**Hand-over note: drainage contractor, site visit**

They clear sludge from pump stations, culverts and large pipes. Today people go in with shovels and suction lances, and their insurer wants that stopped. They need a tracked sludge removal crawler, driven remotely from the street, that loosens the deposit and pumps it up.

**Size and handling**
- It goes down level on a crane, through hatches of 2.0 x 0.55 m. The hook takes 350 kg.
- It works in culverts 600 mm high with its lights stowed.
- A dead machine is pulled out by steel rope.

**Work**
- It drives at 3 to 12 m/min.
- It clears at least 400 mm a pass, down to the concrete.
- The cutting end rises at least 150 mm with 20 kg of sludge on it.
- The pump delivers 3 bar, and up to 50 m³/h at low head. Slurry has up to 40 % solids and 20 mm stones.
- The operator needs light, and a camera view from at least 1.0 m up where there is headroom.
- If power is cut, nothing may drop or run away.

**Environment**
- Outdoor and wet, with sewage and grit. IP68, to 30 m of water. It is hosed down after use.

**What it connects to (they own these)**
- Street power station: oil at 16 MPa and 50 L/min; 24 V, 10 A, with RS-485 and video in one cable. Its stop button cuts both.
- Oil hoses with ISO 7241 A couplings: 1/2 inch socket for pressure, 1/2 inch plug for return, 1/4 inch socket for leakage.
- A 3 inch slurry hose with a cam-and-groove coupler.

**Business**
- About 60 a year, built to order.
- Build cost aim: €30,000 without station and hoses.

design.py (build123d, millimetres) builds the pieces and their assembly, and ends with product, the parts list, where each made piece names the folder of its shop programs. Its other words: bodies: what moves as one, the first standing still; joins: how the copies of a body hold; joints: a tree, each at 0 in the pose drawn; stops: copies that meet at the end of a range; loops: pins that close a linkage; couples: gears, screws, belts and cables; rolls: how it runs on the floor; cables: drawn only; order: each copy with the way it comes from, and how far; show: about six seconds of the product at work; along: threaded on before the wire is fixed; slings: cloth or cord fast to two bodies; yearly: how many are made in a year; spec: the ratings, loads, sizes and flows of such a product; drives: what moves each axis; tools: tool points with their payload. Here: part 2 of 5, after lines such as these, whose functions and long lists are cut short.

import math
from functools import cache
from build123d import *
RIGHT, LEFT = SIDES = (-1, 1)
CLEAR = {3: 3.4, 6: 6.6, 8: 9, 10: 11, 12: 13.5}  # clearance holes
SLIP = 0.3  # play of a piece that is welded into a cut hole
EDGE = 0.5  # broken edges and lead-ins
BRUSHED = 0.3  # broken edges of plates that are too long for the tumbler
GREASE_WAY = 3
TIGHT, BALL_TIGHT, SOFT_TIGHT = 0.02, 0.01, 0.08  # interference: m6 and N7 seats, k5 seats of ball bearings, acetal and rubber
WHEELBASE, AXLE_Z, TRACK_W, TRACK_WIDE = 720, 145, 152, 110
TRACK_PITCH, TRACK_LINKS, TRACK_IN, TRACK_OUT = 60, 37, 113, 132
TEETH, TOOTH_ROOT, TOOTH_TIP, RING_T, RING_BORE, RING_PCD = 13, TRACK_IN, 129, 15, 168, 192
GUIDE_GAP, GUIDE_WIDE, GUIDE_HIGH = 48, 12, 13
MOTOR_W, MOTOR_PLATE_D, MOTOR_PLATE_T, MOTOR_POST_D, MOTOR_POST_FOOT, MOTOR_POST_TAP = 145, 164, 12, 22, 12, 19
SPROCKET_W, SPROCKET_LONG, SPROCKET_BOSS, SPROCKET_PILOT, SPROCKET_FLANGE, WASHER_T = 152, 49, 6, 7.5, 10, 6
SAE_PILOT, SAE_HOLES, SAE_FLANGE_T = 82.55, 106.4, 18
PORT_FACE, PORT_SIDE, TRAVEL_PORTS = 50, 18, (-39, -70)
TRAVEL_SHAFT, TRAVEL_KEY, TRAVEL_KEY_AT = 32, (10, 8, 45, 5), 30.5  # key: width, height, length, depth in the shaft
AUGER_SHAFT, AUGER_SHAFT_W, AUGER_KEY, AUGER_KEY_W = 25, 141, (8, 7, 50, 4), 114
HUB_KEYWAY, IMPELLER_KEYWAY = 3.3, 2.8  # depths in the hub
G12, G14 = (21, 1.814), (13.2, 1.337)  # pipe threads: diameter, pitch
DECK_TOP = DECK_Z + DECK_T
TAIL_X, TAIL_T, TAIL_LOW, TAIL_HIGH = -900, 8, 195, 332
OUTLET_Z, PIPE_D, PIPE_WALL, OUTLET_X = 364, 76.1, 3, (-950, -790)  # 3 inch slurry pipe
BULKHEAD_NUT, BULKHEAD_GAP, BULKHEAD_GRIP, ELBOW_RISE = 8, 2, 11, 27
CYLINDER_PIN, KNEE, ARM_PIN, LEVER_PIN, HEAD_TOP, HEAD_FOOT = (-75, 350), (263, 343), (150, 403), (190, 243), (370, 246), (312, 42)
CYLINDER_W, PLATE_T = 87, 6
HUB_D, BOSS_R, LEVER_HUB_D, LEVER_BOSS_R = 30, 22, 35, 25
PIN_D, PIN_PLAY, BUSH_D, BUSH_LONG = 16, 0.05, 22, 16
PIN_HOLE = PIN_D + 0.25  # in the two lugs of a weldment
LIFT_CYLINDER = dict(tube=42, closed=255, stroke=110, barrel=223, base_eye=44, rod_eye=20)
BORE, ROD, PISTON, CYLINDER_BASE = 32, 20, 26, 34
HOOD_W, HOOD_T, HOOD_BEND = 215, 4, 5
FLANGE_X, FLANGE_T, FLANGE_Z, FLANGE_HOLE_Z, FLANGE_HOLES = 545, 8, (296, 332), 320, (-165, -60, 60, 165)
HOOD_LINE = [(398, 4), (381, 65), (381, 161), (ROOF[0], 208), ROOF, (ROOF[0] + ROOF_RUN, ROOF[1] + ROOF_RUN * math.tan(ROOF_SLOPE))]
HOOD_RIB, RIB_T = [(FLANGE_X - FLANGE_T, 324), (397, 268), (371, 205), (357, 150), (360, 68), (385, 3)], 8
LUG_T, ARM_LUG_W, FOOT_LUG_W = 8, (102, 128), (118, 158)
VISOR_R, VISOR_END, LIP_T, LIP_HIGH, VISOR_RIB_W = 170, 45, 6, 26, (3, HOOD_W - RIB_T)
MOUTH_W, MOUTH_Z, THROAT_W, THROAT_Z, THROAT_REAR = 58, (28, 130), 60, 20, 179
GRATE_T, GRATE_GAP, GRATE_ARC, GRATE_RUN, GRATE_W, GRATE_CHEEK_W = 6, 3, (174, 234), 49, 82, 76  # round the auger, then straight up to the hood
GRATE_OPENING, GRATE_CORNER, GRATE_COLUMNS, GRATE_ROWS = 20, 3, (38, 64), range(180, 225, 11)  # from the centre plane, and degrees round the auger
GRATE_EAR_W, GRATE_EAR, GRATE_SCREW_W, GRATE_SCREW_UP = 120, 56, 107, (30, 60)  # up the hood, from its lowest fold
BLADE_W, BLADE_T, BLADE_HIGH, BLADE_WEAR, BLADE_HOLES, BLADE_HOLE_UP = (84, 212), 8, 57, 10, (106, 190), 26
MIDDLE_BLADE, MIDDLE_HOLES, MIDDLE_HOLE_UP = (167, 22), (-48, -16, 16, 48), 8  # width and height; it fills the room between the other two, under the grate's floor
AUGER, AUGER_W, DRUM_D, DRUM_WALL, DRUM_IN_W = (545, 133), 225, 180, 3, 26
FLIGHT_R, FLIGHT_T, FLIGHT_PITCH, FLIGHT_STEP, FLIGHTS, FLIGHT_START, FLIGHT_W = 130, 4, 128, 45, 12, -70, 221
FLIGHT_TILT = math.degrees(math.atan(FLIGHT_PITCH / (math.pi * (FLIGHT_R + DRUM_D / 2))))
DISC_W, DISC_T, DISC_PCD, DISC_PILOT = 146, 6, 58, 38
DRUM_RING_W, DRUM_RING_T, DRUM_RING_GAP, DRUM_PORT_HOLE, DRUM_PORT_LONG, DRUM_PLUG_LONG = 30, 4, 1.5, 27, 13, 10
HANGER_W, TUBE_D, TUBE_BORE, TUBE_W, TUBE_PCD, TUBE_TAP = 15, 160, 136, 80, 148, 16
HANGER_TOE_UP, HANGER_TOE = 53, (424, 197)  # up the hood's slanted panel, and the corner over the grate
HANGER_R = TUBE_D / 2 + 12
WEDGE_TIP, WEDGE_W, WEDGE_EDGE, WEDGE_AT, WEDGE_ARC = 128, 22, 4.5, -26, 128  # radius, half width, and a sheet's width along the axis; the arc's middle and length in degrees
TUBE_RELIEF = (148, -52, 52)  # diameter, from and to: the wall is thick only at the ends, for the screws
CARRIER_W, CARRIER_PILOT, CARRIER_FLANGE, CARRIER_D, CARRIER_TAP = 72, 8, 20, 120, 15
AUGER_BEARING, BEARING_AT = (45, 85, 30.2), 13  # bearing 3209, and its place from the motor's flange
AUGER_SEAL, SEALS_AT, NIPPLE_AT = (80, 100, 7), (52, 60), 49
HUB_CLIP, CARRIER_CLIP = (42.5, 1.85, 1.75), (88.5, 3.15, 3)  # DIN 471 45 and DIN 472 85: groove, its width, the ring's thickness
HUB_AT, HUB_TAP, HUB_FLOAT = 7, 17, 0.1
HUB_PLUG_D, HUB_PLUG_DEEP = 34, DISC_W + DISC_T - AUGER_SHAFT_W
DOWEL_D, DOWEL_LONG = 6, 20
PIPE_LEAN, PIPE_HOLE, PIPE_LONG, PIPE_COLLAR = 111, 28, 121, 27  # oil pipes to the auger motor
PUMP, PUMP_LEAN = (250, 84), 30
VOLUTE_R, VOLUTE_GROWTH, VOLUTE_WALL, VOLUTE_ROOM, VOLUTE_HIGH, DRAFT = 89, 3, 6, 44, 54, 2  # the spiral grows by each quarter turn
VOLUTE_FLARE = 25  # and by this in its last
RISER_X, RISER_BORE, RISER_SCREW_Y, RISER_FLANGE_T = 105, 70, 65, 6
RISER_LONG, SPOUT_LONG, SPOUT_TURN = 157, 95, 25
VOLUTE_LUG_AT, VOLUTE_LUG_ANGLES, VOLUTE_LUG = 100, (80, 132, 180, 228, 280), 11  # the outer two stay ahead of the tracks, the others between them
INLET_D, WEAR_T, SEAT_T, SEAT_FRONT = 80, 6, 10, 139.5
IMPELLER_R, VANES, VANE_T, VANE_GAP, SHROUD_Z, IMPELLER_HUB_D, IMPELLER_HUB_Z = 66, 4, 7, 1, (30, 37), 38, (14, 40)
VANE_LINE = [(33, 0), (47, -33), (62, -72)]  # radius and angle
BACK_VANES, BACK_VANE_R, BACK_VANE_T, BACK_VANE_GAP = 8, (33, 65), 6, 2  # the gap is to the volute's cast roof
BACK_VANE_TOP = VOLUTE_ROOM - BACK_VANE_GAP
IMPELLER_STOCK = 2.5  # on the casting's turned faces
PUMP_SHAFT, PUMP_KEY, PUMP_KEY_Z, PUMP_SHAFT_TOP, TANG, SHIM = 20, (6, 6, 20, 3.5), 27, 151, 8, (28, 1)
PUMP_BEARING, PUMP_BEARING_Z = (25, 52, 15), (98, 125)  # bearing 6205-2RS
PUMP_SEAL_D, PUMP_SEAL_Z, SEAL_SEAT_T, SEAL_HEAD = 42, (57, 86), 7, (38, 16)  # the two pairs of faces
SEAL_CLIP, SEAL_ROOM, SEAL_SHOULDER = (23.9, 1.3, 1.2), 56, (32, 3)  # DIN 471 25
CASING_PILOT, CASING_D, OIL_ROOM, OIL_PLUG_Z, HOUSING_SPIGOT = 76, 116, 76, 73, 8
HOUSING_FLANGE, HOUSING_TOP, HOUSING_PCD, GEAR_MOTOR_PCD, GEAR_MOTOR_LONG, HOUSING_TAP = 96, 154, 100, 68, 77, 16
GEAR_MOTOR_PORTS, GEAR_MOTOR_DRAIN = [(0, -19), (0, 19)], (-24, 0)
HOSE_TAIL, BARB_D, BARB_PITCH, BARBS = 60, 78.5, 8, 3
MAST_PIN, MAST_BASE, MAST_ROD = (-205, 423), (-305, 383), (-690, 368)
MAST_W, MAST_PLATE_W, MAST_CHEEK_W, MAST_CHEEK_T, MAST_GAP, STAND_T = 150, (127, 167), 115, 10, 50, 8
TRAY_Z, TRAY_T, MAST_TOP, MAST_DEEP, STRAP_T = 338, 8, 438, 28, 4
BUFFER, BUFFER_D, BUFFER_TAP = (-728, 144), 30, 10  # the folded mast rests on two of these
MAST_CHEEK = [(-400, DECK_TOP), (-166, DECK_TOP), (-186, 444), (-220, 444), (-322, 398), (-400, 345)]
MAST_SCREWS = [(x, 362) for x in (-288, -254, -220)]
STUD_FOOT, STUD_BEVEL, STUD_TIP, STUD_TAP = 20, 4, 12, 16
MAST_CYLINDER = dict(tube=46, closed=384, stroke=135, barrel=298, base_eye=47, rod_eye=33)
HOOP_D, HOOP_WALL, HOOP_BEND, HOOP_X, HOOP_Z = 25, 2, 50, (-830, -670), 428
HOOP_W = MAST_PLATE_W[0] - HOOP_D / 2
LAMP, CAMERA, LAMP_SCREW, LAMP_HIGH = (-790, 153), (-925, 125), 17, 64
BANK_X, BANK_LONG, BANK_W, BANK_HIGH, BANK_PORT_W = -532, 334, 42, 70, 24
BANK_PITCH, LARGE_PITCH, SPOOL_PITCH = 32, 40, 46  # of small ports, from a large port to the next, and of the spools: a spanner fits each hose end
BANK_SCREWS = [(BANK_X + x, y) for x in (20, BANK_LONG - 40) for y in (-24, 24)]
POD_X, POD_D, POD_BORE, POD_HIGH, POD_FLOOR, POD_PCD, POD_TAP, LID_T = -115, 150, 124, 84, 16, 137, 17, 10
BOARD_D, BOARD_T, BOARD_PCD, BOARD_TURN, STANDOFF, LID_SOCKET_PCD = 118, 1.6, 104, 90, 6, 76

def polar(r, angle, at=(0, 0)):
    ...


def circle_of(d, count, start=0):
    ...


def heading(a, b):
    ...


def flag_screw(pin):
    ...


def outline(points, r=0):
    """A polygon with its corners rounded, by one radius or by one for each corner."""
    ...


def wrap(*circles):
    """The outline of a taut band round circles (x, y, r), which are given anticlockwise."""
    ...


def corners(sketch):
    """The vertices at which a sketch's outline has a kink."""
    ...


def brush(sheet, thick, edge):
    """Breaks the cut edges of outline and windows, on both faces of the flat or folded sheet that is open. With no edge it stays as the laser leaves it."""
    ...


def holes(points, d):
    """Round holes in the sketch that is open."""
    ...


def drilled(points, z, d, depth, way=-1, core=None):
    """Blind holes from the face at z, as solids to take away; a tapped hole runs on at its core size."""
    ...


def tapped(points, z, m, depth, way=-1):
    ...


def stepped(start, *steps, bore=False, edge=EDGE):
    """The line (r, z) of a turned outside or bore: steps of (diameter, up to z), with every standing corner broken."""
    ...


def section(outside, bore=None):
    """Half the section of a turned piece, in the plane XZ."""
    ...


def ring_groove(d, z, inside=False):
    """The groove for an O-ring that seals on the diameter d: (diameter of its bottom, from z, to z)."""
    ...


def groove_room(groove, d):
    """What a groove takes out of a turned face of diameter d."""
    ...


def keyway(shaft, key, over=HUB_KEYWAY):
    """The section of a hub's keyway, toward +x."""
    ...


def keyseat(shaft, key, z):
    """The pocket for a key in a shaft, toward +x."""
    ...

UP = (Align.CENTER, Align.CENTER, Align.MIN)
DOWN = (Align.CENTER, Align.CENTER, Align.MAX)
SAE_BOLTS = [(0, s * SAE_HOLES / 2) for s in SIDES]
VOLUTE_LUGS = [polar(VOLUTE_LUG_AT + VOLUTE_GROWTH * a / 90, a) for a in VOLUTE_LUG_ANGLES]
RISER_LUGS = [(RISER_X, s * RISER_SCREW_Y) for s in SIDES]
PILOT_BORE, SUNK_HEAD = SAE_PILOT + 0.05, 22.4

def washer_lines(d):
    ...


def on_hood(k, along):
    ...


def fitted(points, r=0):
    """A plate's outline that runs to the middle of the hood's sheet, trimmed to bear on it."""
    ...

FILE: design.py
def make_hood_rib(edge=BRUSHED):
    with BuildPart() as rib:
        extrude(fitted([on_hood(0, 3), *HOOD_LINE[1:5], on_hood(4, 122), (FLANGE_X - FLANGE_T, 304), *HOOD_RIB], (0,) * 8 + (14, 40, 40, 40, 3)), amount=RIB_T)
        brush(rib, RIB_T, edge)
    return rib.part


def make_arm_lug():
    """Its pin lies behind the hood's ribs, so that the drill, the pin with its flag, and a drift all go in straight."""
    with BuildPart() as lug:
        with BuildSketch():
            add(fitted([on_hood(2, 14), HOOD_LINE[3], on_hood(3, 38), (402, 250), (382, 292), (338, 270), (358, 196)], (0, 0, 0, 8, 5, 5, 20)))
            holes([HEAD_TOP], PIN_HOLE)
            holes([flag_screw(HEAD_TOP)], 6)
        extrude(amount=LUG_T)
    return lug.part


def make_foot_lug():
    with BuildPart() as lug:
        with BuildSketch():
            add(fitted([on_hood(0, 22), HOOD_LINE[1], on_hood(1, 34), (345, 70), (286, 64), (290, 20), (335, 16)], (0, 0, 0, 20, 14, 14, 20)))
            holes([HEAD_FOOT], PIN_HOLE)
            holes([flag_screw(HEAD_FOOT)], 6)
        extrude(amount=LUG_T)
    return lug.part


def make_hood_flange(edge=BRUSHED):
    with BuildPart() as flange:
        with BuildSketch():
            with Locations((0, sum(FLANGE_Z) / 2)):
                RectangleRounded(2 * HOOD_W, FLANGE_Z[1] - FLANGE_Z[0], 2)
            holes([(y, FLANGE_HOLE_Z) for y in FLANGE_HOLES], CLEAR[8])
        extrude(amount=FLANGE_T)
        brush(flange, FLANGE_T, edge)
    return flange.part


VISOR_START = math.degrees(math.acos((FLANGE_X + FLANGE_T - AUGER[0]) / VISOR_R))


def make_visor(edge=BRUSHED):
    with BuildPart() as visor:
        with BuildSketch():
            with BuildLine():
                CenterArc((0, 0), VISOR_R + HOOD_T / 2, VISOR_END, VISOR_START - VISOR_END)
            trace(line_width=HOOD_T)
        extrude(amount=HOOD_W, both=True)
        brush(visor, HOOD_T, edge)
    return visor.part


def make_visor_rib():
    r, x = VISOR_R + HOOD_T, FLANGE_X + FLANGE_T - AUGER[0]
    root, top, middle = (x, math.sqrt(r * r - x * x)), (x, FLANGE_Z[1] - AUGER[1] - 4), (VISOR_START + VISOR_END) / 2
    with BuildPart() as rib:
        with BuildSketch():
            with BuildLine():
                ThreePointArc(polar(r, VISOR_END), polar(r, middle), root)
                Line(root, top)
                ThreePointArc(top, polar(r + 18, middle), polar(r + 12, VISOR_END))
                Line(polar(r + 12, VISOR_END), polar(r, VISOR_END))
            make_face()
        extrude(amount=RIB_T)
    return rib.part


def make_visor_lip(edge=BRUSHED):
    with BuildPart() as lip:
        with BuildSketch():
            RectangleRounded(LIP_HIGH, 2 * HOOD_W, 2)
        extrude(amount=LIP_T)
        brush(lip, LIP_T, edge)
    return lip.part


SKIRT_SLOPE = math.radians(heading(*HOOD_LINE[:2]))
BLADE_DROP = (HOOD_LINE[0][1] - (HOOD_T / 2 + BLADE_T) * math.cos(SKIRT_SLOPE)) / math.sin(SKIRT_SLOPE)  # to the floor, 3 below the flights
BLADE_BEVEL = [(-BLADE_DROP, 0), (-BLADE_DROP - BLADE_T / math.tan(SKIRT_SLOPE), 0), (-BLADE_DROP, BLADE_T)]


def make_scraper_blade():
    """Hardened. It is bevelled from behind, so that its whole sole lies on the floor with a sharp edge ahead. Its slots let it down as it wears."""
    with BuildPart() as blade:
        with BuildSketch() as face:
            with Locations((0, BLADE_HIGH / 2 - BLADE_DROP)):
                Rectangle(BLADE_W[1] - BLADE_W[0], BLADE_HIGH)
            fillet(face.vertices().group_by(Axis.Y)[-1], 3)
            with Locations(*[(s * (BLADE_HOLES[1] - BLADE_HOLES[0]) / 2, BLADE_HOLE_UP + BLADE_WEAR / 2) for s in SIDES]):
                SlotCenterToCenter(BLADE_WEAR, CLEAR[8], rotation=90, mode=Mode.SUBTRACT)
        extrude(amount=BLADE_T)
        with BuildSketch(Plane.YZ):
            add(outline(BLADE_BEVEL))
        extrude(amount=BLADE_W[1], both=True, mode=Mode.SUBTRACT)
    return blade.part


def make_middle_blade():
    """Hardened. Under the pump's throat there is no room for nuts or slots, so its screws come from behind into tapped holes."""
    wide, high = MIDDLE_BLADE
    with BuildPart() as blade:
        with BuildSketch():
            with Locations((0, high / 2 - BLADE_DROP)):
                Rectangle(wide, high)
            holes([(w, MIDDLE_HOLE_UP) for w in MIDDLE_HOLES], 6)
        extrude(amount=BLADE_T)
        with BuildSketch(Plane.YZ):
            add(outline(BLADE_BEVEL))
        extrude(amount=wide, both=True, mode=Mode.SUBTRACT)
    return blade.part


def make_auger_hanger():
    """Its toe reaches round the hood's fold, where the sheet is stiff."""
    ring = HANGER_R
    with BuildPart() as hanger:
        with BuildSketch():
            add(fitted([polar(ring, 212, AUGER), polar(ring, 40, AUGER), on_hood(4, 120), HOOD_LINE[4], HOOD_LINE[3], on_hood(2, HANGER_TOE_UP), HANGER_TOE], (0,) * 6 + (6,)))
            with Locations(AUGER):
                Circle(ring)
            holes([AUGER], TUBE_D + SLIP)
        extrude(amount=RIB_T)
    return hanger.part


def make_wedge_side():
    """Two of these cones meet edge to edge on the hangers' rims, and split what comes between the drums into the flights."""
    root = HANGER_R + SLIP / 2
    band = [(WEDGE_TIP, 0), (WEDGE_TIP, WEDGE_EDGE), (root, WEDGE_W), (root, WEDGE_W - WEDGE_EDGE)]
    with BuildPart() as side:
        revolve(Face(Wire.make_polygon([(r, 0, w) for r, w in band])), Axis.Z)
        extrude(outline([(0, 0), polar(4 * WEDGE_TIP, -WEDGE_ARC / 2), polar(4 * WEDGE_TIP, WEDGE_ARC / 2)]), amount=2 * WEDGE_W, both=True, mode=Mode.INTERSECT)
    return side.part


def in_pump(x, z):
    """Where a point of the pump's own section lies in the machine."""
    return polar(z, 90 + PUMP_LEAN, polar(x, PUMP_LEAN, PUMP))


SEAT_Z = -WEAR_T - SEAT_T


def under_seat(x):
    a = in_pump(0, SEAT_Z)
    return (x, a[1] + (x - a[0]) * math.tan(math.radians(PUMP_LEAN)))


def on_skirt(z):
    """The middle of the hood's lowest panel at a height."""
    return on_hood(0, (z - HOOD_LINE[0][1]) / math.sin(SKIRT_SLOPE))


GRATE_R, GRATE_FLOOR_Z = FLIGHT_R + GRATE_GAP, MOUTH_Z[0] - HOOD_T
GRATE_KNEE = polar(GRATE_R + GRATE_T / 2, GRATE_ARC[0], AUGER)
GRATE_FLOOR_X = (on_skirt(GRATE_FLOOR_Z)[0] + HOOD_T / 2 / math.sin(SKIRT_SLOPE), AUGER[0] - math.sqrt((GRATE_R + GRATE_T) ** 2 - (AUGER[1] - MOUTH_Z[0]) ** 2))
GRATE_SCREWS = [(s * GRATE_SCREW_W, up) for s in SIDES for up in GRATE_SCREW_UP]


def on_grate(along):
    """The middle of the grate's straight top."""
    return polar(along, GRATE_ARC[0] - 90, GRATE_KNEE)


def grate_section():
    start, end = GRATE_ARC
    radii = (GRATE_R, GRATE_R + GRATE_T)
    knees = [polar(r, start, AUGER) for r in radii]
    with BuildSketch() as shape:
        with BuildLine():
            for r in radii:
                CenterArc(AUGER, r, start, end - start)
            Line(*[polar(r, end, AUGER) for r in radii])
            Polyline(knees[0], *[polar(GRATE_RUN, start - 90, knee) for knee in knees], knees[1])
        make_face()
    face = shape.face()
    return face if face.normal_at().Z > 0 else -face


def make_mouth_grate():
    """Lets through no stone that the pump wouldn't pass. It is rolled about the auger's axis, so no gap narrows, and a flight wipes every opening once a turn.
    Its middle, where no flight runs, is blank."""
    with BuildPart() as grate:
        extrude(grate_section(), amount=GRATE_W, both=True)
        with BuildSketch(*[Plane((*polar(GRATE_R, row, AUGER), 0), x_dir=(0, 0, 1), z_dir=(*polar(1, row), 0)) for row in GRATE_ROWS]):
            with Locations(*[(s * w, 0) for s in SIDES for w in GRATE_COLUMNS]):
                RectangleRounded(GRATE_OPENING, GRATE_OPENING, GRATE_CORNER)
        extrude(amount=2 * GRATE_T, both=True, mode=Mode.SUBTRACT)
    return grate.part


def make_grate_cheek():
    """Shuts the side of the room behind the grate, and props the grate on the hood."""
    front = GRATE_FLOOR_X[1]
    with BuildPart() as cheek:
        with BuildSketch():
            add(fitted([on_skirt(GRATE_FLOOR_Z), *HOOD_LINE[1:3], on_hood(2, 33), on_grate(GRATE_RUN - 10), GRATE_KNEE, (front, AUGER[1]), (front, GRATE_FLOOR_Z)]))
            add(grate_section(), mode=Mode.SUBTRACT)
            holes([AUGER], 2 * GRATE_R + GRATE_T)
        extrude(amount=HOOD_T)
    return cheek.part


def make_grate_floor():
    with BuildPart() as floor:
        Box(GRATE_FLOOR_X[1] - GRATE_FLOOR_X[0], 2 * GRATE_CHEEK_W, HOOD_T, align=UP)
    return floor.part


def make_grate_ear():
    root = GRATE_CHEEK_W + HOOD_T
    with BuildPart() as ear:
        with BuildSketch() as face:
            with Locations(((root + GRATE_EAR_W) / 2, 0)):
                Rectangle(GRATE_EAR_W - root, GRATE_EAR)
            fillet(face.vertices().group_by(Axis.X)[-1], 4)
            holes([(GRATE_SCREW_W, up - sum(GRATE_SCREW_UP) / 2) for up in GRATE_SCREW_UP], CLEAR[8])
        extrude(amount=HOOD_T)
    return ear.part


def make_throat_side():
    with BuildPart() as side:
        extrude(fitted([(THROAT_REAR, THROAT_Z - 6), on_skirt(THROAT_Z - 6), HOOD_LINE[1], under_seat(HOOD_LINE[1][0]), under_seat(THROAT_REAR)]), amount=PLATE_T)
    return side.part


THROAT_FRONT = on_skirt(THROAT_Z + HOOD_T)[0] - HOOD_T / 2 / math.sin(SKIRT_SLOPE)


def make_throat_floor():
    with BuildPart() as floor:
        Box(THROAT_FRONT - THROAT_REAR, 2 * THROAT_W, HOOD_T, align=UP)
    return floor.part


def pump_footprint(front):
    before, after = RISER_LUGS
    return wrap(*[(*at, VOLUTE_LUG + 1) for at in (*VOLUTE_LUGS, before)], (front - 20, -24, 20), (front - 20, 24, 20), (*after, VOLUTE_LUG + 1))


def make_pump_seat():
    with BuildPart() as seat:
        with BuildSketch():
            add(pump_footprint(SEAT_FRONT))
            with Locations((SEAT_FRONT - 20, 0)):
                Rectangle(40, 2 * (THROAT_W + PLATE_T + 11))
            holes([(0, 0)], INLET_D + 4)
            holes(VOLUTE_LUGS + RISER_LUGS, 8)
        extrude(amount=SEAT_T)
    return seat.part


def make_wear_plate():
    with BuildPart() as plate:
        with BuildSketch():
            add(pump_footprint(SEAT_FRONT + 5.5))
            holes([(0, 0)], INLET_D)
            holes(VOLUTE_LUGS + RISER_LUGS, CLEAR[8])
        extrude(amount=WEAR_T)
    return plate.part


# Auger
AUGER_TUBE = stepped(-TUBE_W, (TUBE_D, TUBE_W)), stepped(-TUBE_W, (TUBE_BORE, TUBE_W), bore=True)
TUBE_SCREWS, DOWEL, DOWEL_DEEP = circle_of(TUBE_PCD, 6, 30), (-TUBE_PCD / 2, 0), DOWEL_LONG / 2 + 2


def make_auger_tube():
    with BuildPart() as tube:
        revolve(section(*AUGER_TUBE), Axis.Z)
        add(groove_room(TUBE_RELIEF, TUBE_BORE - 1), mode=Mode.SUBTRACT)
        for end in SIDES:
            add(tapped(TUBE_SCREWS, end * TUBE_W, 6, TUBE_TAP, -end) + drilled([DOWEL], end * TUBE_W, DOWEL_D, DOWEL_DEEP, -end), mode=Mode.SUBTRACT)
        with BuildSketch(Plane.YZ):
            with Locations(*[(s * PORT_SIDE, 0) for s in SIDES]):
                Circle(PIPE_HOLE / 2)
        extrude(amount=TUBE_D, mode=Mode.SUBTRACT)
    return tube.part


CARRIER_LONG, BEARING_END = SEALS_AT[1] + AUGER_SEAL[2] + 1, BEARING_AT + AUGER_BEARING[2]
CARRIER = (stepped(0, (TUBE_BORE - 0.08, CARRIER_PILOT), (TUBE_D, CARRIER_FLANGE), (CARRIER_D, CARRIER_LONG)),
           stepped(0, (PILOT_BORE, 7), (74, BEARING_AT), (AUGER_BEARING[1], SEALS_AT[0]), (AUGER_SEAL[1] - SOFT_TIGHT, CARRIER_LONG), bore=True))
CARRIER_RING_Z, NIPPLE_TAP = 3.2, 8
CARRIER_GROOVE = ring_groove(SAE_PILOT, CARRIER_RING_Z, inside=True)
CARRIER_CLIP_GROOVE = (CARRIER_CLIP[0], BEARING_END, BEARING_END + CARRIER_CLIP[1])
NIPPLE = Plane((-CARRIER_D / 2, 0, NIPPLE_AT), z_dir=(-1, 0, 0)).location


def make_bearing_carrier():
    """The tube floods; an O-ring on the motor's pilot shuts off the bearing's room. A nipple fills it, until grease comes out under both seals."""
    with BuildPart() as carrier:
        revolve(section(*CARRIER), Axis.Z)
        add([groove_room(CARRIER_GROOVE, PILOT_BORE - 1), groove_room(CARRIER_CLIP_GROOVE, AUGER_BEARING[1] - 1)], mode=Mode.SUBTRACT)
        with Locations(*TUBE_SCREWS):
            Hole(CLEAR[6] / 2)
        with Locations(DOWEL):
            Hole((DOWEL_D + 0.1) / 2)
        add(tapped(SAE_BOLTS, 0, 12, CARRIER_TAP, 1), mode=Mode.SUBTRACT)
        add(NIPPLE * tapped([(0, 0)], 0, 6, NIPPLE_TAP)[0], mode=Mode.SUBTRACT)
        with Locations(NIPPLE):
            Cylinder(GREASE_WAY / 2, CARRIER_D / 4, align=DOWN, mode=Mode.SUBTRACT)
    return carrier.part


HUB_FACE = DISC_W - CARRIER_W
HUB_CLIP_GROOVE = (HUB_CLIP[0], BEARING_AT - HUB_CLIP[1], BEARING_AT)
DISC_SCREWS = circle_of(DISC_PCD, 6, 30)


def auger_hub_lines(stock=0):
    """From the motor's flange outward; stock lies on the bearing's seat and on the seals' land."""
    end = HUB_FACE + DISC_T
    return (stepped(HUB_AT, (AUGER_BEARING[0] + BALL_TIGHT + 2 * stock, BEARING_END), (55, NIPPLE_AT), (AUGER_SEAL[0] + 2 * stock, HUB_FACE), (DISC_PILOT, end)),
            stepped(HUB_AT, (AUGER_SHAFT + HUB_FLOAT, end - HUB_PLUG_DEEP - 1), (HUB_PLUG_D, end), bore=True))


def make_auger_hub():
    """Its double-row bearing carries the drum's weight, thrust and moment. It floats on the motor's shaft, which gives it only torque."""
    with BuildPart() as part:
        revolve(section(*auger_hub_lines()), Axis.Z)
        add(groove_room(HUB_CLIP_GROOVE, AUGER_BEARING[0] + 1), mode=Mode.SUBTRACT)
        extrude(keyway(AUGER_SHAFT, AUGER_KEY), amount=HUB_FACE + DISC_T, mode=Mode.SUBTRACT)
        add(tapped(DISC_SCREWS, HUB_FACE, 8, HUB_TAP), mode=Mode.SUBTRACT)
    return part.part


HUB_PLUG = stepped(-HUB_PLUG_DEEP, (HUB_PLUG_D - 2 * HUB_FLOAT, WASHER_T)), [(CLEAR[8] / 2, -HUB_PLUG_DEEP), *washer_lines(HUB_PLUG_D)[1][1:]]
HUB_PLUG_RING_Z = -6
HUB_PLUG_GROOVE = ring_groove(HUB_PLUG_D, HUB_PLUG_RING_Z)


def make_hub_plug():
    """Screwed tight on the shaft's end, it shuts the hub's bore and keyway."""
    with BuildPart() as plug:
        revolve(section(*HUB_PLUG), Axis.Z)
        add(groove_room(HUB_PLUG_GROOVE, HUB_PLUG_D), mode=Mode.SUBTRACT)
    return plug.part


DRUM_PORTS = [Plane((s * (DRUM_D / 2 + EDGE), 0, CARRIER_W + NIPPLE_AT - DRUM_IN_W), z_dir=(s, 0, 0)).location for s in SIDES]


def make_auger_drum():
    """With its two plugs out, a grease gun reaches the carrier's nipple, and a hose flushes the room round the seals."""
    with BuildPart() as drum:
        Cylinder(DRUM_D / 2, AUGER_W - DRUM_IN_W, align=UP)
        Hole(DRUM_D / 2 - DRUM_WALL)
        with Locations(*DRUM_PORTS):
            Hole(DRUM_PORT_HOLE / 2, DRUM_PORT_LONG)
    return drum.part


def make_drum_ring():
    """Shuts the drum's inner end down to a running gap round the tube, against the sludge that the flights pack there."""
    return ring(TUBE_D + 2 * DRUM_RING_GAP, DRUM_D - 2 * DRUM_WALL - SLIP, DRUM_RING_T)


def make_drum_disc():
    with BuildPart() as disc:
        with BuildSketch():
            Circle((DRUM_D - SLIP) / 2 - DRUM_WALL)
            holes([(0, 0)], DISC_PILOT + SLIP)
            holes(DISC_SCREWS, CLEAR[8])
        extrude(amount=DISC_T)
    return disc.part


def make_flight_segment():
    """A flat eighth of a turn. It leans on the drum by the helix angle, so it is a little longer than its share of the circle."""
    lean = math.radians(FLIGHT_TILT)

    def arc(r):
        x, y = polar(r, FLIGHT_STEP / 2)
        y = (y - FLIGHT_T / 2 * math.sin(lean)) / math.cos(lean)
        return (x, -y), (r, 0), (x, y)

    root, tip = arc(DRUM_D / 2 + SLIP), arc(FLIGHT_R)
    with BuildPart() as segment:
        with BuildSketch():
            with BuildLine():
                ThreePointArc(*root)
                ThreePointArc(*tip)
                Line(root[0], tip[0])
                Line(root[2], tip[2])
            make_face()
        extrude(amount=FLIGHT_T)
    return segment.part


def spiral(grown=0):
    """Four quarter arcs, each larger than the one before; the last runs out along a tangent into the pocket under the riser.
    The rear half is narrow enough to go between the tracks when the head is right down."""
    centres = circle_of(VOLUTE_GROWTH * math.sqrt(2), 4, 135)[:3]
    radii = [VOLUTE_R + grown + k * VOLUTE_GROWTH for k in range(3)]
    centres.append(polar(VOLUTE_FLARE, 90, centres[2]))
    radii.append(radii[2] + VOLUTE_FLARE)
    pocket, r = (RISER_X, 0), RISER_BORE / 2 + grown
    tangent = 360 + heading(centres[3], pocket) - math.degrees(math.acos((radii[3] - r) / math.dist(centres[3], pocket)))
    with BuildSketch() as shape:
        with BuildLine():
            for k in range(4):
                CenterArc(centres[k], radii[k], 90 * k, min(90, tangent - 90 * k))
            Polyline(polar(radii[3], tangent, centres[3]), polar(r, tangent, pocket), pocket, polar(radii[0], 0, centres[0]))
        make_face()
    return shape.face()


def volute_room(stock=0):
    """The way round the impeller is 21 wide at the tongue and widens steadily to 39, so that no stone wedges."""
    with BuildPart() as room:
        with BuildSketch(Plane.XY.offset(-stock)) as plan:
            add(spiral())
            with Locations((RISER_X, 0)):
                Circle(RISER_BORE / 2)
            fillet(corners(plan), 4)  # the tongue
        extrude(amount=VOLUTE_ROOM + stock, taper=DRAFT)
        fillet(room.faces().sort_by(Axis.Z)[-1].edges(), 3)
    return room.part


def volute_body(stock=0):
    """The casting's outside with its lugs and outlet; stock lies on the two flat faces."""
    pocket = (RISER_X, 0, RISER_BORE / 2 + VOLUTE_WALL - 1)
    with BuildPart() as body:
        with BuildSketch(Plane.XY.offset(-stock)) as plan:
            add(spiral(VOLUTE_WALL))
            add(wrap((*RISER_LUGS[0], VOLUTE_LUG), pocket, (*RISER_LUGS[1], VOLUTE_LUG), (RISER_X - 60, 0, VOLUTE_LUG)))
            with Locations(*VOLUTE_LUGS):
                Circle(VOLUTE_LUG)
            fillet(corners(plan), 4)
        extrude(amount=VOLUTE_HIGH + 2 * stock, taper=DRAFT / 2)
        with Locations((RISER_X, 0, VOLUTE_ROOM)):
            high = VOLUTE_HIGH - VOLUTE_ROOM + stock
            Cone(OUTLET_PORT / 2, OUTLET_PORT / 2 + high / 4, high, align=UP, mode=Mode.SUBTRACT)
    return body.part


HOUSING_SCREWS, OUTLET_PORT = circle_of(HOUSING_PCD, 4, 45), 60


def make_pump_volute():
    with BuildPart() as volute:
        add(volute_body())
        add(volute_room(), mode=Mode.SUBTRACT)
        with Locations(*VOLUTE_LUGS, *RISER_LUGS):
            Hole(CLEAR[8] / 2)
        with Locations(*[(x, y, VOLUTE_HIGH) for x, y in HOUSING_SCREWS]):
            Hole(8 / 2, VOLUTE_HIGH - VOLUTE_ROOM)
        with Locations((0, 0, VOLUTE_HIGH)):
            CounterSinkHole(CASING_PILOT / 2, CASING_PILOT / 2 + EDGE, counter_sink_angle=90)
    return volute.part


def vane():
    """One backward-curved vane, for a wheel that turns anticlockwise; 25 lie between it and the next."""
    with BuildSketch() as shape:
        with BuildLine() as line:
            ThreePointArc(*[polar(r, angle) for r, angle in VANE_LINE])
        SlotArc(line.edge(), VANE_T)
    return shape.face()


@cache
def impeller_casting(stock=0):
    low, rim = IMPELLER_HUB_Z[0], IMPELLER_R + IMPELLER_STOCK
    with BuildPart() as casting:
        revolve(section([(rim, SHROUD_Z[0]), (rim - stock / 5, SHROUD_Z[1])]), Axis.Z)
        with BuildSketch(Plane.XY.offset(SHROUD_Z[1])):
            Circle(IMPELLER_HUB_D / 2)
            with PolarLocations(sum(BACK_VANE_R) / 2, BACK_VANES):
                RectangleRounded(BACK_VANE_R[1] - BACK_VANE_R[0], BACK_VANE_T, 2)
        extrude(amount=BACK_VANE_TOP - SHROUD_Z[1] + stock, taper=DRAFT)
        with Locations((0, 0, low - stock)):
            Cone(IMPELLER_HUB_D / 2 - 2, IMPELLER_HUB_D / 2, SHROUD_Z[0] - low + stock, align=UP)
        blade = extrude(Pos(0, 0, SHROUD_Z[0]) * vane(), amount=SHROUD_Z[0] - VANE_GAP + stock, dir=(0, 0, -1), taper=DRAFT / 2 + 0.5, mode=Mode.PRIVATE)
        with PolarLocations(0, VANES):
            add(blade)
        for z in SHROUD_Z:
            roots = casting.edges().filter_by_position(Axis.Z, z - 0.01, z + 0.01)
            fillet([edge for edge in roots if math.hypot((edge @ 0.5).X, (edge @ 0.5).Y) < rim - 1], 2)
    return casting.part


def make_impeller():
    """Hardened against grit; its vanes run out to the turned rim. Shims over its hub let it down to the wear plate as both wear.
    The back vanes keep the slurry's pressure off the shroud, and so its thrust off the bearings."""
    with BuildPart() as impeller:
        add(impeller_casting())
        Cylinder(IMPELLER_R, VOLUTE_ROOM, align=UP, mode=Mode.INTERSECT)
        with Locations((0, 0, IMPELLER_HUB_Z[1])):
            Cylinder(IMPELLER_HUB_D / 2, VOLUTE_ROOM, align=UP, mode=Mode.SUBTRACT)
        Hole(PUMP_SHAFT / 2)
        extrude(keyway(PUMP_SHAFT, PUMP_KEY, IMPELLER_KEYWAY), amount=VOLUTE_ROOM, mode=Mode.SUBTRACT)
    return impeller.part


PUMP_SHAFT_END, PUMP_SHAFT_COLLAR, PUMP_SHAFT_TAP, TANG_SLOT, TANG_DEEP = IMPELLER_HUB_Z[0] + 1, 30, 17, TANG + 0.1, 10
SEAL_CLIP_Z = PUMP_SEAL_Z[1] - SEAL_HEAD[1] - SEAL_CLIP[2]
SEAL_CLIP_GROOVE = (SEAL_CLIP[0], SEAL_CLIP_Z, SEAL_CLIP_Z + SEAL_CLIP[1])


def pump_shaft_line(stock=0):
    seat = PUMP_BEARING[0] + BALL_TIGHT + 2 * stock
    return stepped(PUMP_SHAFT_END, (PUMP_SHAFT + 2 * stock, IMPELLER_HUB_Z[1] + SHIM[1]), (seat, PUMP_BEARING_Z[0] + PUMP_BEARING[2]), (PUMP_SHAFT_COLLAR, PUMP_BEARING_Z[1]), (seat, PUMP_SHAFT_TOP))


def make_pump_shaft():
    with BuildPart() as shaft:
        revolve(section(pump_shaft_line()), Axis.Z)
        add(tapped([(0, 0)], PUMP_SHAFT_END, 8, PUMP_SHAFT_TAP, 1), mode=Mode.SUBTRACT)
        add([keyseat(PUMP_SHAFT, PUMP_KEY, PUMP_KEY_Z), groove_room(SEAL_CLIP_GROOVE, PUMP_SHAFT_COLLAR)], mode=Mode.SUBTRACT)
        with Locations((0, 0, PUMP_SHAFT_TOP)):
            Box(40, TANG_SLOT, TANG_DEEP, align=DOWN, mode=Mode.SUBTRACT)  # takes the motor's tang
    return shaft.part


SEAT_BORE, CASING_TOP = PUMP_SEAL_D - SOFT_TIGHT, PUMP_SEAL_Z[1]
SEAL_SEATS = [[(SEAT_BORE, z + SEAL_SEAT_T), (SEAL_SHOULDER[0], z + SEAL_SEAT_T + SEAL_SHOULDER[1])] for z in PUMP_SEAL_Z]
OIL_CASING = (stepped(VOLUTE_ROOM, (CASING_PILOT - 0.06, VOLUTE_HIGH), (CASING_D, CASING_TOP)),
              stepped(VOLUTE_ROOM, (SEAL_ROOM, PUMP_SEAL_Z[0]), *SEAL_SEATS[0], (OIL_ROOM, CASING_TOP), bore=True))
CASING_RING_Z, SPIGOT_RING_Z, HOUSING_RING_Z = VOLUTE_ROOM + 5, CASING_TOP - HOUSING_SPIGOT / 2, HOUSING_TOP - 5  # in the volute, in the casing, and on the motor's spigot
CASING_GROOVE = ring_groove(CASING_PILOT, CASING_RING_Z)
OIL_PORT = Plane((0, -CASING_D / 2, OIL_PLUG_Z), z_dir=(0, -1, 0)).location


def make_oil_casing():
    """Two seals stand in tandem, one under its oil and one in it. The slurry's pressure presses each seat on to its shoulder, and each pair of faces shut.
    The oil wets both, so the pump may snore. It is filled four fifths full, lying on its side."""
    with BuildPart() as casing:
        revolve(section(*OIL_CASING), Axis.Z)
        add(groove_room(CASING_GROOVE, CASING_PILOT), mode=Mode.SUBTRACT)
        with Locations(*HOUSING_SCREWS):
            Hole(CLEAR[8] / 2)
        with Locations(OIL_PORT):
            Cylinder(10 / 2, CASING_D / 4, align=DOWN, mode=Mode.SUBTRACT)
    return casing.part


# The outer rings slide in an H7 bore, between its shoulder and the motor's spigot
BEARING_HOUSING = (stepped(CASING_TOP - HOUSING_SPIGOT, (OIL_ROOM - 0.06, CASING_TOP), (CASING_D, HOUSING_FLANGE), (84, HOUSING_TOP)),
                   stepped(CASING_TOP - HOUSING_SPIGOT, (62, CASING_TOP), *SEAL_SEATS[1], (45, PUMP_BEARING_Z[0]), (PUMP_BEARING[1], HOUSING_TOP), bore=True))
GEAR_MOTOR_SCREWS = circle_of(GEAR_MOTOR_PCD, 4, 45)
HOUSING_GROOVES = ring_groove(OIL_ROOM, SPIGOT_RING_Z), ring_groove(PUMP_BEARING[1], HOUSING_RING_Z, inside=True)

def make_bearing_housing():
    with BuildPart() as housing:
        revolve(section(*BEARING_HOUSING), Axis.Z)
        add([groove_room(HOUSING_GROOVES[0], OIL_ROOM), groove_room(HOUSING_GROOVES[1], PUMP_BEARING[1] - 1)], mode=Mode.SUBTRACT)
        with Locations(*HOUSING_SCREWS):
            Hole(CLEAR[8] / 2)
        add(tapped(GEAR_MOTOR_SCREWS, HOUSING_TOP, 6, HOUSING_TAP), mode=Mode.SUBTRACT)
    return housing.part


BEARING_SPACER = (stepped(PUMP_BEARING_Z[0] + PUMP_BEARING[2], (PUMP_BEARING[1] - 0.2, PUMP_BEARING_Z[1] - 0.1)),
                  stepped(PUMP_BEARING_Z[0] + PUMP_BEARING[2], (45, PUMP_BEARING_Z[1] - 0.1), bore=True))


def make_bearing_spacer():
    """Stands between the outer rings, a tenth shorter than the shaft's collar."""
    with BuildPart() as spacer:
        revolve(section(*BEARING_SPACER), Axis.Z)
    return spacer.part


def make_riser_flange():
    with BuildPart() as flange:
        with BuildSketch():
            add(wrap((0, -RISER_SCREW_Y, 12), (1, 0, PIPE_D / 2 + 6), (0, RISER_SCREW_Y, 12), (-1, 0, PIPE_D / 2 + 6)))
            holes([(0, 0)], PIPE_D + SLIP)
            holes([(0, y) for _, y in RISER_LUGS], CLEAR[8])
        extrude(amount=RISER_FLANGE_T)
    return flange.part


def mitred_pipe(long):
    """Square at z = 0, mitred at the other end."""
    with BuildPart() as pipe:
        Cylinder(PIPE_D / 2, long + PIPE_D, align=UP)
        Hole(PIPE_D / 2 - PIPE_WALL)
        split(bisect_by=Plane((0, 0, long), z_dir=(-math.sin(math.radians(SPOUT_TURN / 2)), 0, math.cos(math.radians(SPOUT_TURN / 2)))), keep=Keep.BOTTOM)
    return pipe.part


def make_riser_pipe():
    return mitred_pipe(RISER_LONG)


def make_riser_spout():
    return mitred_pipe(SPOUT_LONG - HOSE_TAIL)


# Lamp mast
def make_mast_stand():
    with BuildPart() as stand:
        with BuildSketch():
            add(outline([(-330, DECK_TOP), (-180, DECK_TOP), (-200, 382), (-308, 382)], (0, 0, 10, 10)))
            holes(MAST_SCREWS, 8)
        extrude(amount=STAND_T)
    return stand.part


def make_mast_cheek():
    with BuildPart() as cheek:
        with BuildSketch():
            add(outline(MAST_CHEEK, (3, 3, 14, 20, 20, 8)))
            holes([MAST_PIN, MAST_BASE], STUD_FOOT)
            holes(MAST_SCREWS, CLEAR[8])
        extrude(amount=MAST_CHEEK_T)
    return cheek.part


STUD_LONG = MAST_CHEEK_T + MAST_GAP + PLATE_T - 0.5
STUD_FOOT_D = STUD_FOOT - 0.2
MAST_STUD = [(STUD_FOOT_D / 2 - STUD_BEVEL, 0), (STUD_FOOT_D / 2, STUD_BEVEL),
             *stepped(0, (STUD_FOOT_D, MAST_CHEEK_T), (PIN_D - PIN_PLAY, MAST_CHEEK_T + MAST_GAP), (STUD_TIP, STUD_LONG))[2:]]


def make_mast_stud():
    """Its foot lies flush in the cheek. A TIG weld from behind fills the bevel, so that the cheek lies flat on its stand."""
    with BuildPart() as stud:
        revolve(section(MAST_STUD), Axis.Z)
        add(tapped([(0, 0)], STUD_LONG, 8, STUD_TAP), mode=Mode.SUBTRACT)
    return stud.part


def make_tie_plate():
    with BuildPart() as plate:
        with BuildSketch():
            add(wrap((*MAST_BASE, 19), (*MAST_PIN, 18), (MAST_BASE[0] + 14, MAST_TOP - 6, 8)))
            holes([MAST_PIN, MAST_BASE], STUD_TIP + 0.3)
        extrude(amount=PLATE_T)
    return plate.part


MAST_END, MAST_KNEE = -748, -668


def make_mast_plate(edge=BRUSHED):
    low, foot = MAST_TOP - MAST_DEEP, TRAY_Z + TRAY_T
    with BuildPart() as plate:
        with BuildSketch():
            add(outline([(MAST_PIN[0], MAST_TOP), (MAST_END, MAST_TOP), (MAST_END, foot), (MAST_KNEE, foot), (MAST_KNEE + 6, low), (MAST_PIN[0], low)], (0, 14, 0, 10, 20, 0)))
            with Locations(MAST_PIN):
                Circle(BOSS_R - 1)
            holes([MAST_PIN], HUB_D + SLIP)
            holes([MAST_ROD], PIN_HOLE)
            holes([flag_screw(MAST_ROD)], 6)
        extrude(amount=PLATE_T)
        brush(plate, PLATE_T, edge)
    return plate.part


STRAP_X = (MAST_END + 32, MAST_PIN[0] - 70)


def make_mast_strap(edge=BRUSHED):
    with BuildPart() as strap:
        Box(STRAP_X[1] - STRAP_X[0], MAST_PLATE_W[1] - MAST_PLATE_W[0] - PLATE_T, STRAP_T, align=UP)
        brush(strap, STRAP_T, edge)
    return strap.part


def make_mast_hoop():
    long = HOOP_X[1] - HOOP_X[0]
    with BuildPart() as hoop:
        with BuildLine() as path:
            FilletPolyline((long, -HOOP_W), (0, -HOOP_W), (0, HOOP_W), (long, HOOP_W), radius=HOOP_BEND)
        with BuildSketch(Plane((long, -HOOP_W, 0), z_dir=(1, 0, 0))):
            Circle(HOOP_D / 2)
            Circle(HOOP_D / 2 - HOOP_WALL, mode=Mode.SUBTRACT)
        sweep(path=path.line)
    return hoop.part


def tray(side, seats):
    """The shelf on the mast's end; each seat (x, w, r) has two screw holes."""
    with BuildPart() as shelf:
        with BuildSketch():
            with Locations(((LAMP[0] + MAST_KNEE - 42) / 2, side * MAST_W)):
                RectangleRounded(MAST_KNEE - 42 - LAMP[0], 62, 4)
            circles = [(x, side * w, r) for x, w, r in seats]
            if len(circles) > 1:
                add(wrap(*circles))
            with Locations(circles[0][:2]):
                Circle(circles[0][2])
            holes([(x, y + s * LAMP_SCREW) for x, y, _ in circles for s in SIDES], CLEAR[6])
            holes([(BUFFER[0], side * BUFFER[1])], CLEAR[8])
        extrude(amount=TRAY_T)
    return shelf.part


def make_camera_tray():
    return tray(RIGHT, [(*LAMP, 36), (*CAMERA, 31)])


def make_lamp_tray():
    return tray(LEFT, [(*LAMP, 36)])


# Electronics pod, in the hull: of acetal, so that it forms no cell with the steel round it
POD = stepped(0, (POD_D, POD_HIGH)), [(POD_BORE / 2, POD_FLOOR), (POD_BORE / 2, POD_HIGH - 2), (POD_BORE / 2 + 0.7, POD_HIGH)]
LID_SCREWS, POD_SCREWS, BOARD_SCREWS = circle_of(POD_PCD, 6), circle_of(POD_PCD, 4), circle_of(BOARD_PCD, 4, 45)
LID_SOCKETS, BOARD_SOCKETS = circle_of(LID_SOCKET_PCD, 5, 180), [(-29, 0), *circle_of(64, 5, 180)[1:]]  # loom, umbilical, two lamps, camera
STANDOFF_TAP = 8


def make_pod():
    with BuildPart() as pod:
        revolve(section(*POD), Axis.Z)
        add(tapped(LID_SCREWS, POD_HIGH, 6, POD_TAP), mode=Mode.SUBTRACT)
        add(tapped(BOARD_SCREWS, POD_FLOOR, 3, STANDOFF_TAP), mode=Mode.SUBTRACT)
        add(tapped(POD_SCREWS, 0, 6, POD_TAP, 1), mode=Mode.SUBTRACT)  # these end in the wall
    return pod.part


POD_LID = stepped(-LID_T, (POD_BORE - 0.1, 0), (POD_D, LID_T))
LID_GROOVE = (POD_BORE - 4.8, -7.15, -3)  # squeezes the 3 mm cord by a fifth


def make_pod_lid():
    d, low, high = LID_GROOVE
    with BuildPart() as lid:
        revolve(section(POD_LID), Axis.Z)
        with BuildSketch(Plane.XY.offset(low)):
            Circle(POD_D / 2)
            Circle(d / 2, mode=Mode.SUBTRACT)
        extrude(amount=high - low, mode=Mode.SUBTRACT)
        with Locations(*LID_SCREWS):
            Hole(CLEAR[6] / 2)
        with Locations(*LID_SOCKETS):
            Hole(16 / 2)
    return lid.part


def make_valve_driver_board():
    with BuildPart() as board:
        Cylinder(BOARD_D / 2, BOARD_T, align=UP)
        with Locations(*BOARD_SCREWS):
            Hole(3.2 / 2)
    return board.part


# Bought units
def along_track(s):
    """The place on the line between the axles for a length s along the track's pitch line, from the middle of the rear bend: x along the run, y outward."""
    r = TEETH * TRACK_PITCH / (2 * math.pi)
    bend = math.pi * r
    s = (s + bend / 2) % (2 * bend + 2 * WHEELBASE)
    if s < bend:
        return Pos(-WHEELBASE, 0) * Rot(0, 0, math.degrees(s / r))
    if s < bend + WHEELBASE:
        return Pos(s - bend - WHEELBASE, 0) * Rot(0, 0, 180)
    if s < 2 * bend + WHEELBASE:
        return Rot(0, 0, 180 + math.degrees((s - bend - WHEELBASE) / r))
    return Pos(2 * bend + WHEELBASE - s, 0)


def make_rubber_track():
    half = TRACK_WIDE / 2
    with BuildPart() as block:  # a tread block, from the edge to the middle
        with BuildSketch(Plane.XZ.offset(-TRACK_OUT + 3)):
            add(outline([(-22, half), (22, half), (22, 30), (12, 13), (-12, 13), (-22, 30)]))
        with BuildSketch(Plane.XZ.offset(-AXLE_Z - 1)):
            add(outline([(-14, half - 5), (14, half - 5), (14, 31), (7, 18), (-7, 18), (-14, 31)]))
        loft()
    with BuildPart() as track:
        with BuildSketch():
            with Locations((-WHEELBASE / 2, 0)):
                SlotCenterToCenter(WHEELBASE, 2 * TRACK_OUT)
                SlotCenterToCenter(WHEELBASE, 2 * TRACK_IN, mode=Mode.SUBTRACT)
        extrude(amount=half + 0.5, both=True)
        links = [along_track(k * TRACK_PITCH) for k in range(TRACK_LINKS)]
        between = [along_track((k + 0.5) * TRACK_PITCH) for k in range(TRACK_LINKS)]
        add([p * block.part for p in links] + [p * Rot(0, 180, 0) * block.part for p in between])
        with BuildSketch():
            with Locations((-WHEELBASE / 2, 0)):
                SlotCenterToCenter(WHEELBASE, 2 * AXLE_Z)
        extrude(amount=TRACK_WIDE, both=True, mode=Mode.INTERSECT)
        with Locations(*[p * Pos(0, TRACK_IN - GUIDE_HIGH / 2 + 1, s * (GUIDE_GAP + GUIDE_WIDE) / 2) for p in between for s in SIDES]):
            Box(24, GUIDE_HIGH + 2, GUIDE_WIDE)  # guide horns on the steel cores
        with Locations(*[p * Pos(0, (TRACK_IN + TRACK_OUT) / 2, 0) for p in links]):
            Box(30, 30, RING_T + 4, mode=Mode.SUBTRACT)  # the sprocket's teeth push the dirt out through these holes
    return track.part


def sae_flange():
    with BuildSketch() as shape:
        add(wrap((0, -SAE_HOLES / 2, 13), (1, 0, 45), (0, SAE_HOLES / 2, 13), (-1, 0, 45)))
        holes(SAE_BOLTS, CLEAR[12])
    return shape.sketch


def port_pad(ports):
    """The raised face with the motor's two oil ports, which are given as (y, z)."""
    with BuildPart() as pad:
        with BuildSketch(Plane.YZ):
            add(wrap(*[(y, z, 17) for y, z in ports]))
        extrude(amount=PORT_FACE)
    return pad.part


def port_holes(ports):
    return [Solid.make_cylinder(G12[0] / 2, 16, Plane((PORT_FACE, y, z), z_dir=(-1, 0, 0))) for y, z in ports]


TRAVEL_PORT_AT = list(zip((PORT_SIDE, -PORT_SIDE), TRAVEL_PORTS))
TRAVEL_SHAFT_END = SPROCKET_W + SPROCKET_LONG - MOTOR_W - 2


def make_travel_motor():
    with BuildPart() as motor:
        revolve(section(stepped(-137, (94, -127), (92.5, -126), (94, -88), (100, -72), (92, -58), (76, -SAE_FLANGE_T), (SAE_PILOT, 6))), Axis.Z)
        extrude(sae_flange(), amount=-SAE_FLANGE_T)
        add(port_pad(TRAVEL_PORT_AT))
        with BuildSketch(Plane.XY.offset(-137)):
            with PolarLocations(37, 7):
                RegularPolygon(8, 6)
        extrude(amount=-6)
        add(port_holes(TRAVEL_PORT_AT), mode=Mode.SUBTRACT)
        with Locations((0, 0, -60)):
            Cylinder(38.1 / 2, 70, align=UP, mode=Mode.SUBTRACT)
    return motor.part


def make_travel_motor_shaft():
    with BuildPart() as shaft:
        revolve(section(stepped(-59.9, (38, SPROCKET_W - MOTOR_W), (TRAVEL_SHAFT, TRAVEL_SHAFT_END))), Axis.Z)
        add(keyseat(TRAVEL_SHAFT, TRAVEL_KEY, TRAVEL_KEY_AT), mode=Mode.SUBTRACT)
        add(tapped([(0, 0)], TRAVEL_SHAFT_END, 8, 22), mode=Mode.SUBTRACT)
    return shaft.part


AUGER_PORT_AT = [(s * PORT_SIDE, 0) for s in SIDES]


def make_auger_motor():
    with BuildPart() as motor:
        revolve(section(stepped(-CARRIER_W - 6, (SAE_PILOT, -CARRIER_W + 2), (94, -58), (92.5, -57), (94, -30), (96, 8), (92, 14), (76, CARRIER_W - SAE_FLANGE_T), (SAE_PILOT, CARRIER_W + 6))), Axis.Z)
        extrude(Pos(0, 0, CARRIER_W) * sae_flange(), amount=-SAE_FLANGE_T)
        add(port_pad(AUGER_PORT_AT))
        add(port_holes(AUGER_PORT_AT), mode=Mode.SUBTRACT)
        Hole(15.05)
    return motor.part


def make_auger_motor_shaft():
    with BuildPart() as shaft:
        revolve(section(stepped(-AUGER_SHAFT_W, (AUGER_SHAFT, -CARRIER_W - 6), (30, CARRIER_W + 6), (AUGER_SHAFT, AUGER_SHAFT_W))), Axis.Z)
        for end in SIDES:
            add(keyseat(AUGER_SHAFT, AUGER_KEY, end * AUGER_KEY_W), mode=Mode.SUBTRACT)
            add(tapped([(0, 0)], end * AUGER_SHAFT_W, 8, 22, -end), mode=Mode.SUBTRACT)
    return shaft.part


GEAR_MOTOR_TOP = HOUSING_TOP + GEAR_MOTOR_LONG


def make_pump_motor():
    spigot = PUMP_BEARING_Z[1] + PUMP_BEARING[2] + 0.2
    with BuildPart() as motor:
        for low, high, size in ((0, 16, 84), (16, 58, 78), (58, GEAR_MOTOR_LONG, 82)):  # flange, gear case, end cover
            with BuildSketch(Plane.XY.offset(HOUSING_TOP + low)):
                RectangleRounded(size, size, 14)
            extrude(amount=high - low)
        revolve(section(stepped(spigot, (PUMP_BEARING[1] - 0.08, HOUSING_TOP + 1)), [(22.5, spigot), (22.5, HOUSING_TOP)]), Axis.Z)
        with Locations(*[(x, y, GEAR_MOTOR_TOP) for x, y in GEAR_MOTOR_SCREWS]):
            Hole(CLEAR[6] / 2)
        add(drilled(GEAR_MOTOR_PORTS, GEAR_MOTOR_TOP, G12[0], 16) + drilled([GEAR_MOTOR_DRAIN], GEAR_MOTOR_TOP, G14[0], 12), mode=Mode.SUBTRACT)
        with Locations((0, 0, HOUSING_TOP)):
            Cylinder(18.1 / 2, 40, align=UP, mode=Mode.SUBTRACT)
    return motor.part


def make_pump_motor_shaft():
    with BuildPart() as shaft:
        with Locations((0, 0, PUMP_SHAFT_TOP + 1)):
            Cylinder(18 / 2, HOUSING_TOP + 39.9 - PUMP_SHAFT_TOP - 1, align=UP)
            Box(16, TANG, TANG_DEEP, align=DOWN)
    return shaft.part


def cylinder_ports(size):
    return (CYLINDER_BASE + 8, size["barrel"] - 45)


def cylinder_eye(x, wide):
    with BuildPart() as eye:
        with Locations(Location((x, 0, 0), (90, 0, 0))):
            Cylinder(15, wide)
    return eye.part


def cylinder_barrel(size):
    """The base pin lies along y at the origin, the rod points to +x and the ports to +z."""
    r, front = size["tube"] / 2, size["barrel"]
    with BuildPart() as barrel:
        with BuildSketch():
            add(outline([(12, 0), (12, 9), (20, 9), (20, r - 2), (22, r), (front - 12, r), (front - 12, r - 1), (front - 10, r - 1), (front - 10, r), (front - 2, r), (front, r - 2),
                         (front, ROD / 2 + 0.05), (CYLINDER_BASE + PISTON + size["stroke"], ROD / 2 + 0.05), (CYLINDER_BASE + PISTON + size["stroke"], BORE / 2), (CYLINDER_BASE, BORE / 2), (CYLINDER_BASE, 0)]))
        revolve(axis=Axis.X)
        add(cylinder_eye(0, size["base_eye"]))
        with Locations(*[(x, 0, r - 4) for x in cylinder_ports(size)]):
            Cylinder(10.5, 14, align=UP)
        with Locations(*[(x, 0, r + 10) for x in cylinder_ports(size)]):
            Cylinder(G14[0] / 2, 12, align=DOWN, mode=Mode.SUBTRACT)
        with Locations(Rot(90, 0, 0)):
            Hole(BUSH_D / 2)
    return barrel.part


def cylinder_rod(size):
    """Drawn closed, in the barrel's coordinates."""
    end = size["closed"]
    with BuildPart() as rod:
        with BuildSketch():
            add(outline([(CYLINDER_BASE, 0), (CYLINDER_BASE, BORE / 2 - 0.05), (CYLINDER_BASE + PISTON, BORE / 2 - 0.05), (CYLINDER_BASE + PISTON, ROD / 2), (end - 17, ROD / 2), (end - 12, 8), (end - 12, 0)]))
        revolve(axis=Axis.X)
        add(cylinder_eye(end, size["rod_eye"]))
        with Locations(Location((end, 0, 0), (90, 0, 0))):
            Hole(BUSH_D / 2, 40)
    return rod.part


def make_lift_cylinder():
    return cylinder_barrel(LIFT_CYLINDER)


def make_lift_cylinder_rod():
    return cylinder_rod(LIFT_CYLINDER)


def make_mast_cylinder():
    return cylinder_barrel(MAST_CYLINDER)


def make_mast_cylinder_rod():
    return cylinder_rod(MAST_CYLINDER)


# Pairs of ports from the rear. Large: inlet; small: right track, left track, mast twice, lift twice, auger; large: pump
SMALL_ROWS = [BANK_X + 22 + LARGE_PITCH + k * BANK_PITCH for k in range(7)]
BANK_LARGE = [(x, s * BANK_PORT_W) for x in (SMALL_ROWS[0] - LARGE_PITCH, SMALL_ROWS[-1] + LARGE_PITCH) for s in SIDES]
BANK_SMALL = [(x, s * BANK_PORT_W) for x in SMALL_ROWS for s in SIDES]
BANK_SOCKET, SOCKET_HIGH = (BANK_X + BANK_LONG - 10, 0), 16


def make_valve_bank():
    with BuildPart() as bank:
        with Locations((BANK_X + BANK_LONG / 2, 0)):
            Box(BANK_LONG, 2 * BANK_W, BANK_HIGH, align=UP)
        with Locations(*[Location((SMALL_ROWS[0] + n * SPOOL_PITCH, 0, BANK_HIGH / 2), (90, 0, 0)) for n in range(6)]):
            Cylinder(17, 2 * BANK_W + 42)  # two potted coils on each spool
            Cylinder(10, 2 * BANK_W + 48)
        with Locations((*BANK_SOCKET, BANK_HIGH)):
            Cylinder(9, SOCKET_HIGH, align=UP)  # socket for the coils' loom
        add(drilled(BANK_LARGE, BANK_HIGH, G12[0], 16) + drilled(BANK_SMALL, BANK_HIGH, G14[0], 12) + tapped(BANK_SCREWS, 0, 8, 16, 1), mode=Mode.SUBTRACT)
    return bank.part


LARGE_END, SMALL_END = dict(thread=G12[0], flats=27, ferrule=21, long=46, rise=22), dict(thread=G14[0], flats=19, ferrule=15, long=36, rise=16)
MOTOR_END = {**LARGE_END, "ferrule": SMALL_END["ferrule"]}


def make_hose_end(size, elbow=False):
    """A port stud, crimped on a hose whose other end swivels. The thread points to -z; an elbow's hose leaves toward +x."""
    with BuildPart() as end:
        Cylinder(size["thread"] / 2, 11, align=DOWN)
        with BuildSketch():
            RegularPolygon(size["flats"] / 2, 6, major_radius=False)
        extrude(amount=size["rise"] * 0.5 if elbow else size["long"] * 0.4)
        r = size["ferrule"] / 2
        if elbow:
            Cylinder(r * 0.85, size["rise"] + r * 0.9, align=UP)
            with Locations(Location((0, 0, size["rise"]), (0, 90, 0))):
                Cylinder(r * 0.7, size["long"] * 0.4, align=UP)
            with Locations(Location((size["long"] * 0.9, 0, size["rise"]), (0, 90, 0))):
                Cylinder(r, size["long"] * 0.55, align=DOWN)
        else:
            Cylinder(r * 0.7, size["long"] * 0.5, align=UP)
            with Locations((0, 0, size["long"])):
                Cylinder(r, size["long"] * 0.52, align=DOWN)
    return end.part


PIPE_HEX, PIPE_TURN, PIPE_KNEE, PIPE_FERRULE = 8, 40, 23, 54
PIPE_TIP = polar(PIPE_FERRULE, 90 + PIPE_TURN, (0, PIPE_KNEE))


def make_auger_oil_pipe():
    """A long port adaptor. Its collar seals on the motor's port to ISO 1179-2, and its hexagon stands over the hood."""
    with BuildPart() as pipe:
        revolve(section(stepped(-11, (G12[0], 0), (PIPE_COLLAR, 6), (18, PIPE_LONG), (G14[0], PIPE_LONG + BULKHEAD_GRIP + 1))), Axis.Z)
        with BuildSketch(Plane.XY.offset(PIPE_LONG)):
            RegularPolygon(19 / 2, 6, major_radius=False)
        extrude(amount=-PIPE_HEX)
    return pipe.part


def make_auger_hose_end():
    """A swivel nut on the pipe's cone, and a stem that is bent back to its hose."""
    with BuildPart() as end:
        with BuildSketch():
            RegularPolygon(19 / 2, 6, major_radius=False)
        extrude(amount=BULKHEAD_GRIP + 4)
        with BuildLine(Plane.XZ) as path:
            FilletPolyline((0, BULKHEAD_GRIP + 4), (0, PIPE_KNEE), PIPE_TIP, radius=18)
        with BuildSketch(Plane.XY.offset(BULKHEAD_GRIP + 4)):
            Circle(4.5)
        sweep(path=path.line)
        with Locations(Location((PIPE_TIP[0], 0, PIPE_TIP[1]), (0, -PIPE_TURN, 0))):
            Cylinder(17 / 2, 32, align=DOWN)
        Cylinder(G14[0] / 2, BULKHEAD_GRIP + 1, align=UP, mode=Mode.SUBTRACT)
    return end.part


# Couplings to ISO 7241 A, of three kinds so that no hose goes on the wrong one. Each has a bulkhead stud with a 60 degree cone; its own nut holds it in the tail plate
BULKHEAD_STUD, CONE_DEEP = TAIL_T + BULKHEAD_NUT + BULKHEAD_GAP + BULKHEAD_GRIP, 3
PRESSURE_PLUG = dict(end=LARGE_END, body=22, steps=((25, 32), (20.5, 40), (18, 44), (20.5, 56)), cap=(28, 30, 22))
DRAIN_PLUG = dict(end=SMALL_END, body=22, steps=((16, 30), (11.8, 36), (10, 39), (11.8, 48)), cap=(20, 24, 16))
RETURN_SOCKET = dict(end=LARGE_END, body=16, steps=((30, 28), (38, 34), (35, 50), (38, 58)))
SOCKET_BORE, SOCKET_DEEP, DUST_PLUG_HEAD = 20.5, 22, 12


def cone(end, z):
    """The seat in a stud's end, and the nose of the elbow that seals in it."""
    r = end["thread"] / 2 - 2
    return Solid.make_cone(r, r - CONE_DEEP * math.tan(math.radians(30)), CONE_DEEP, Plane(origin=(0, 0, z)))
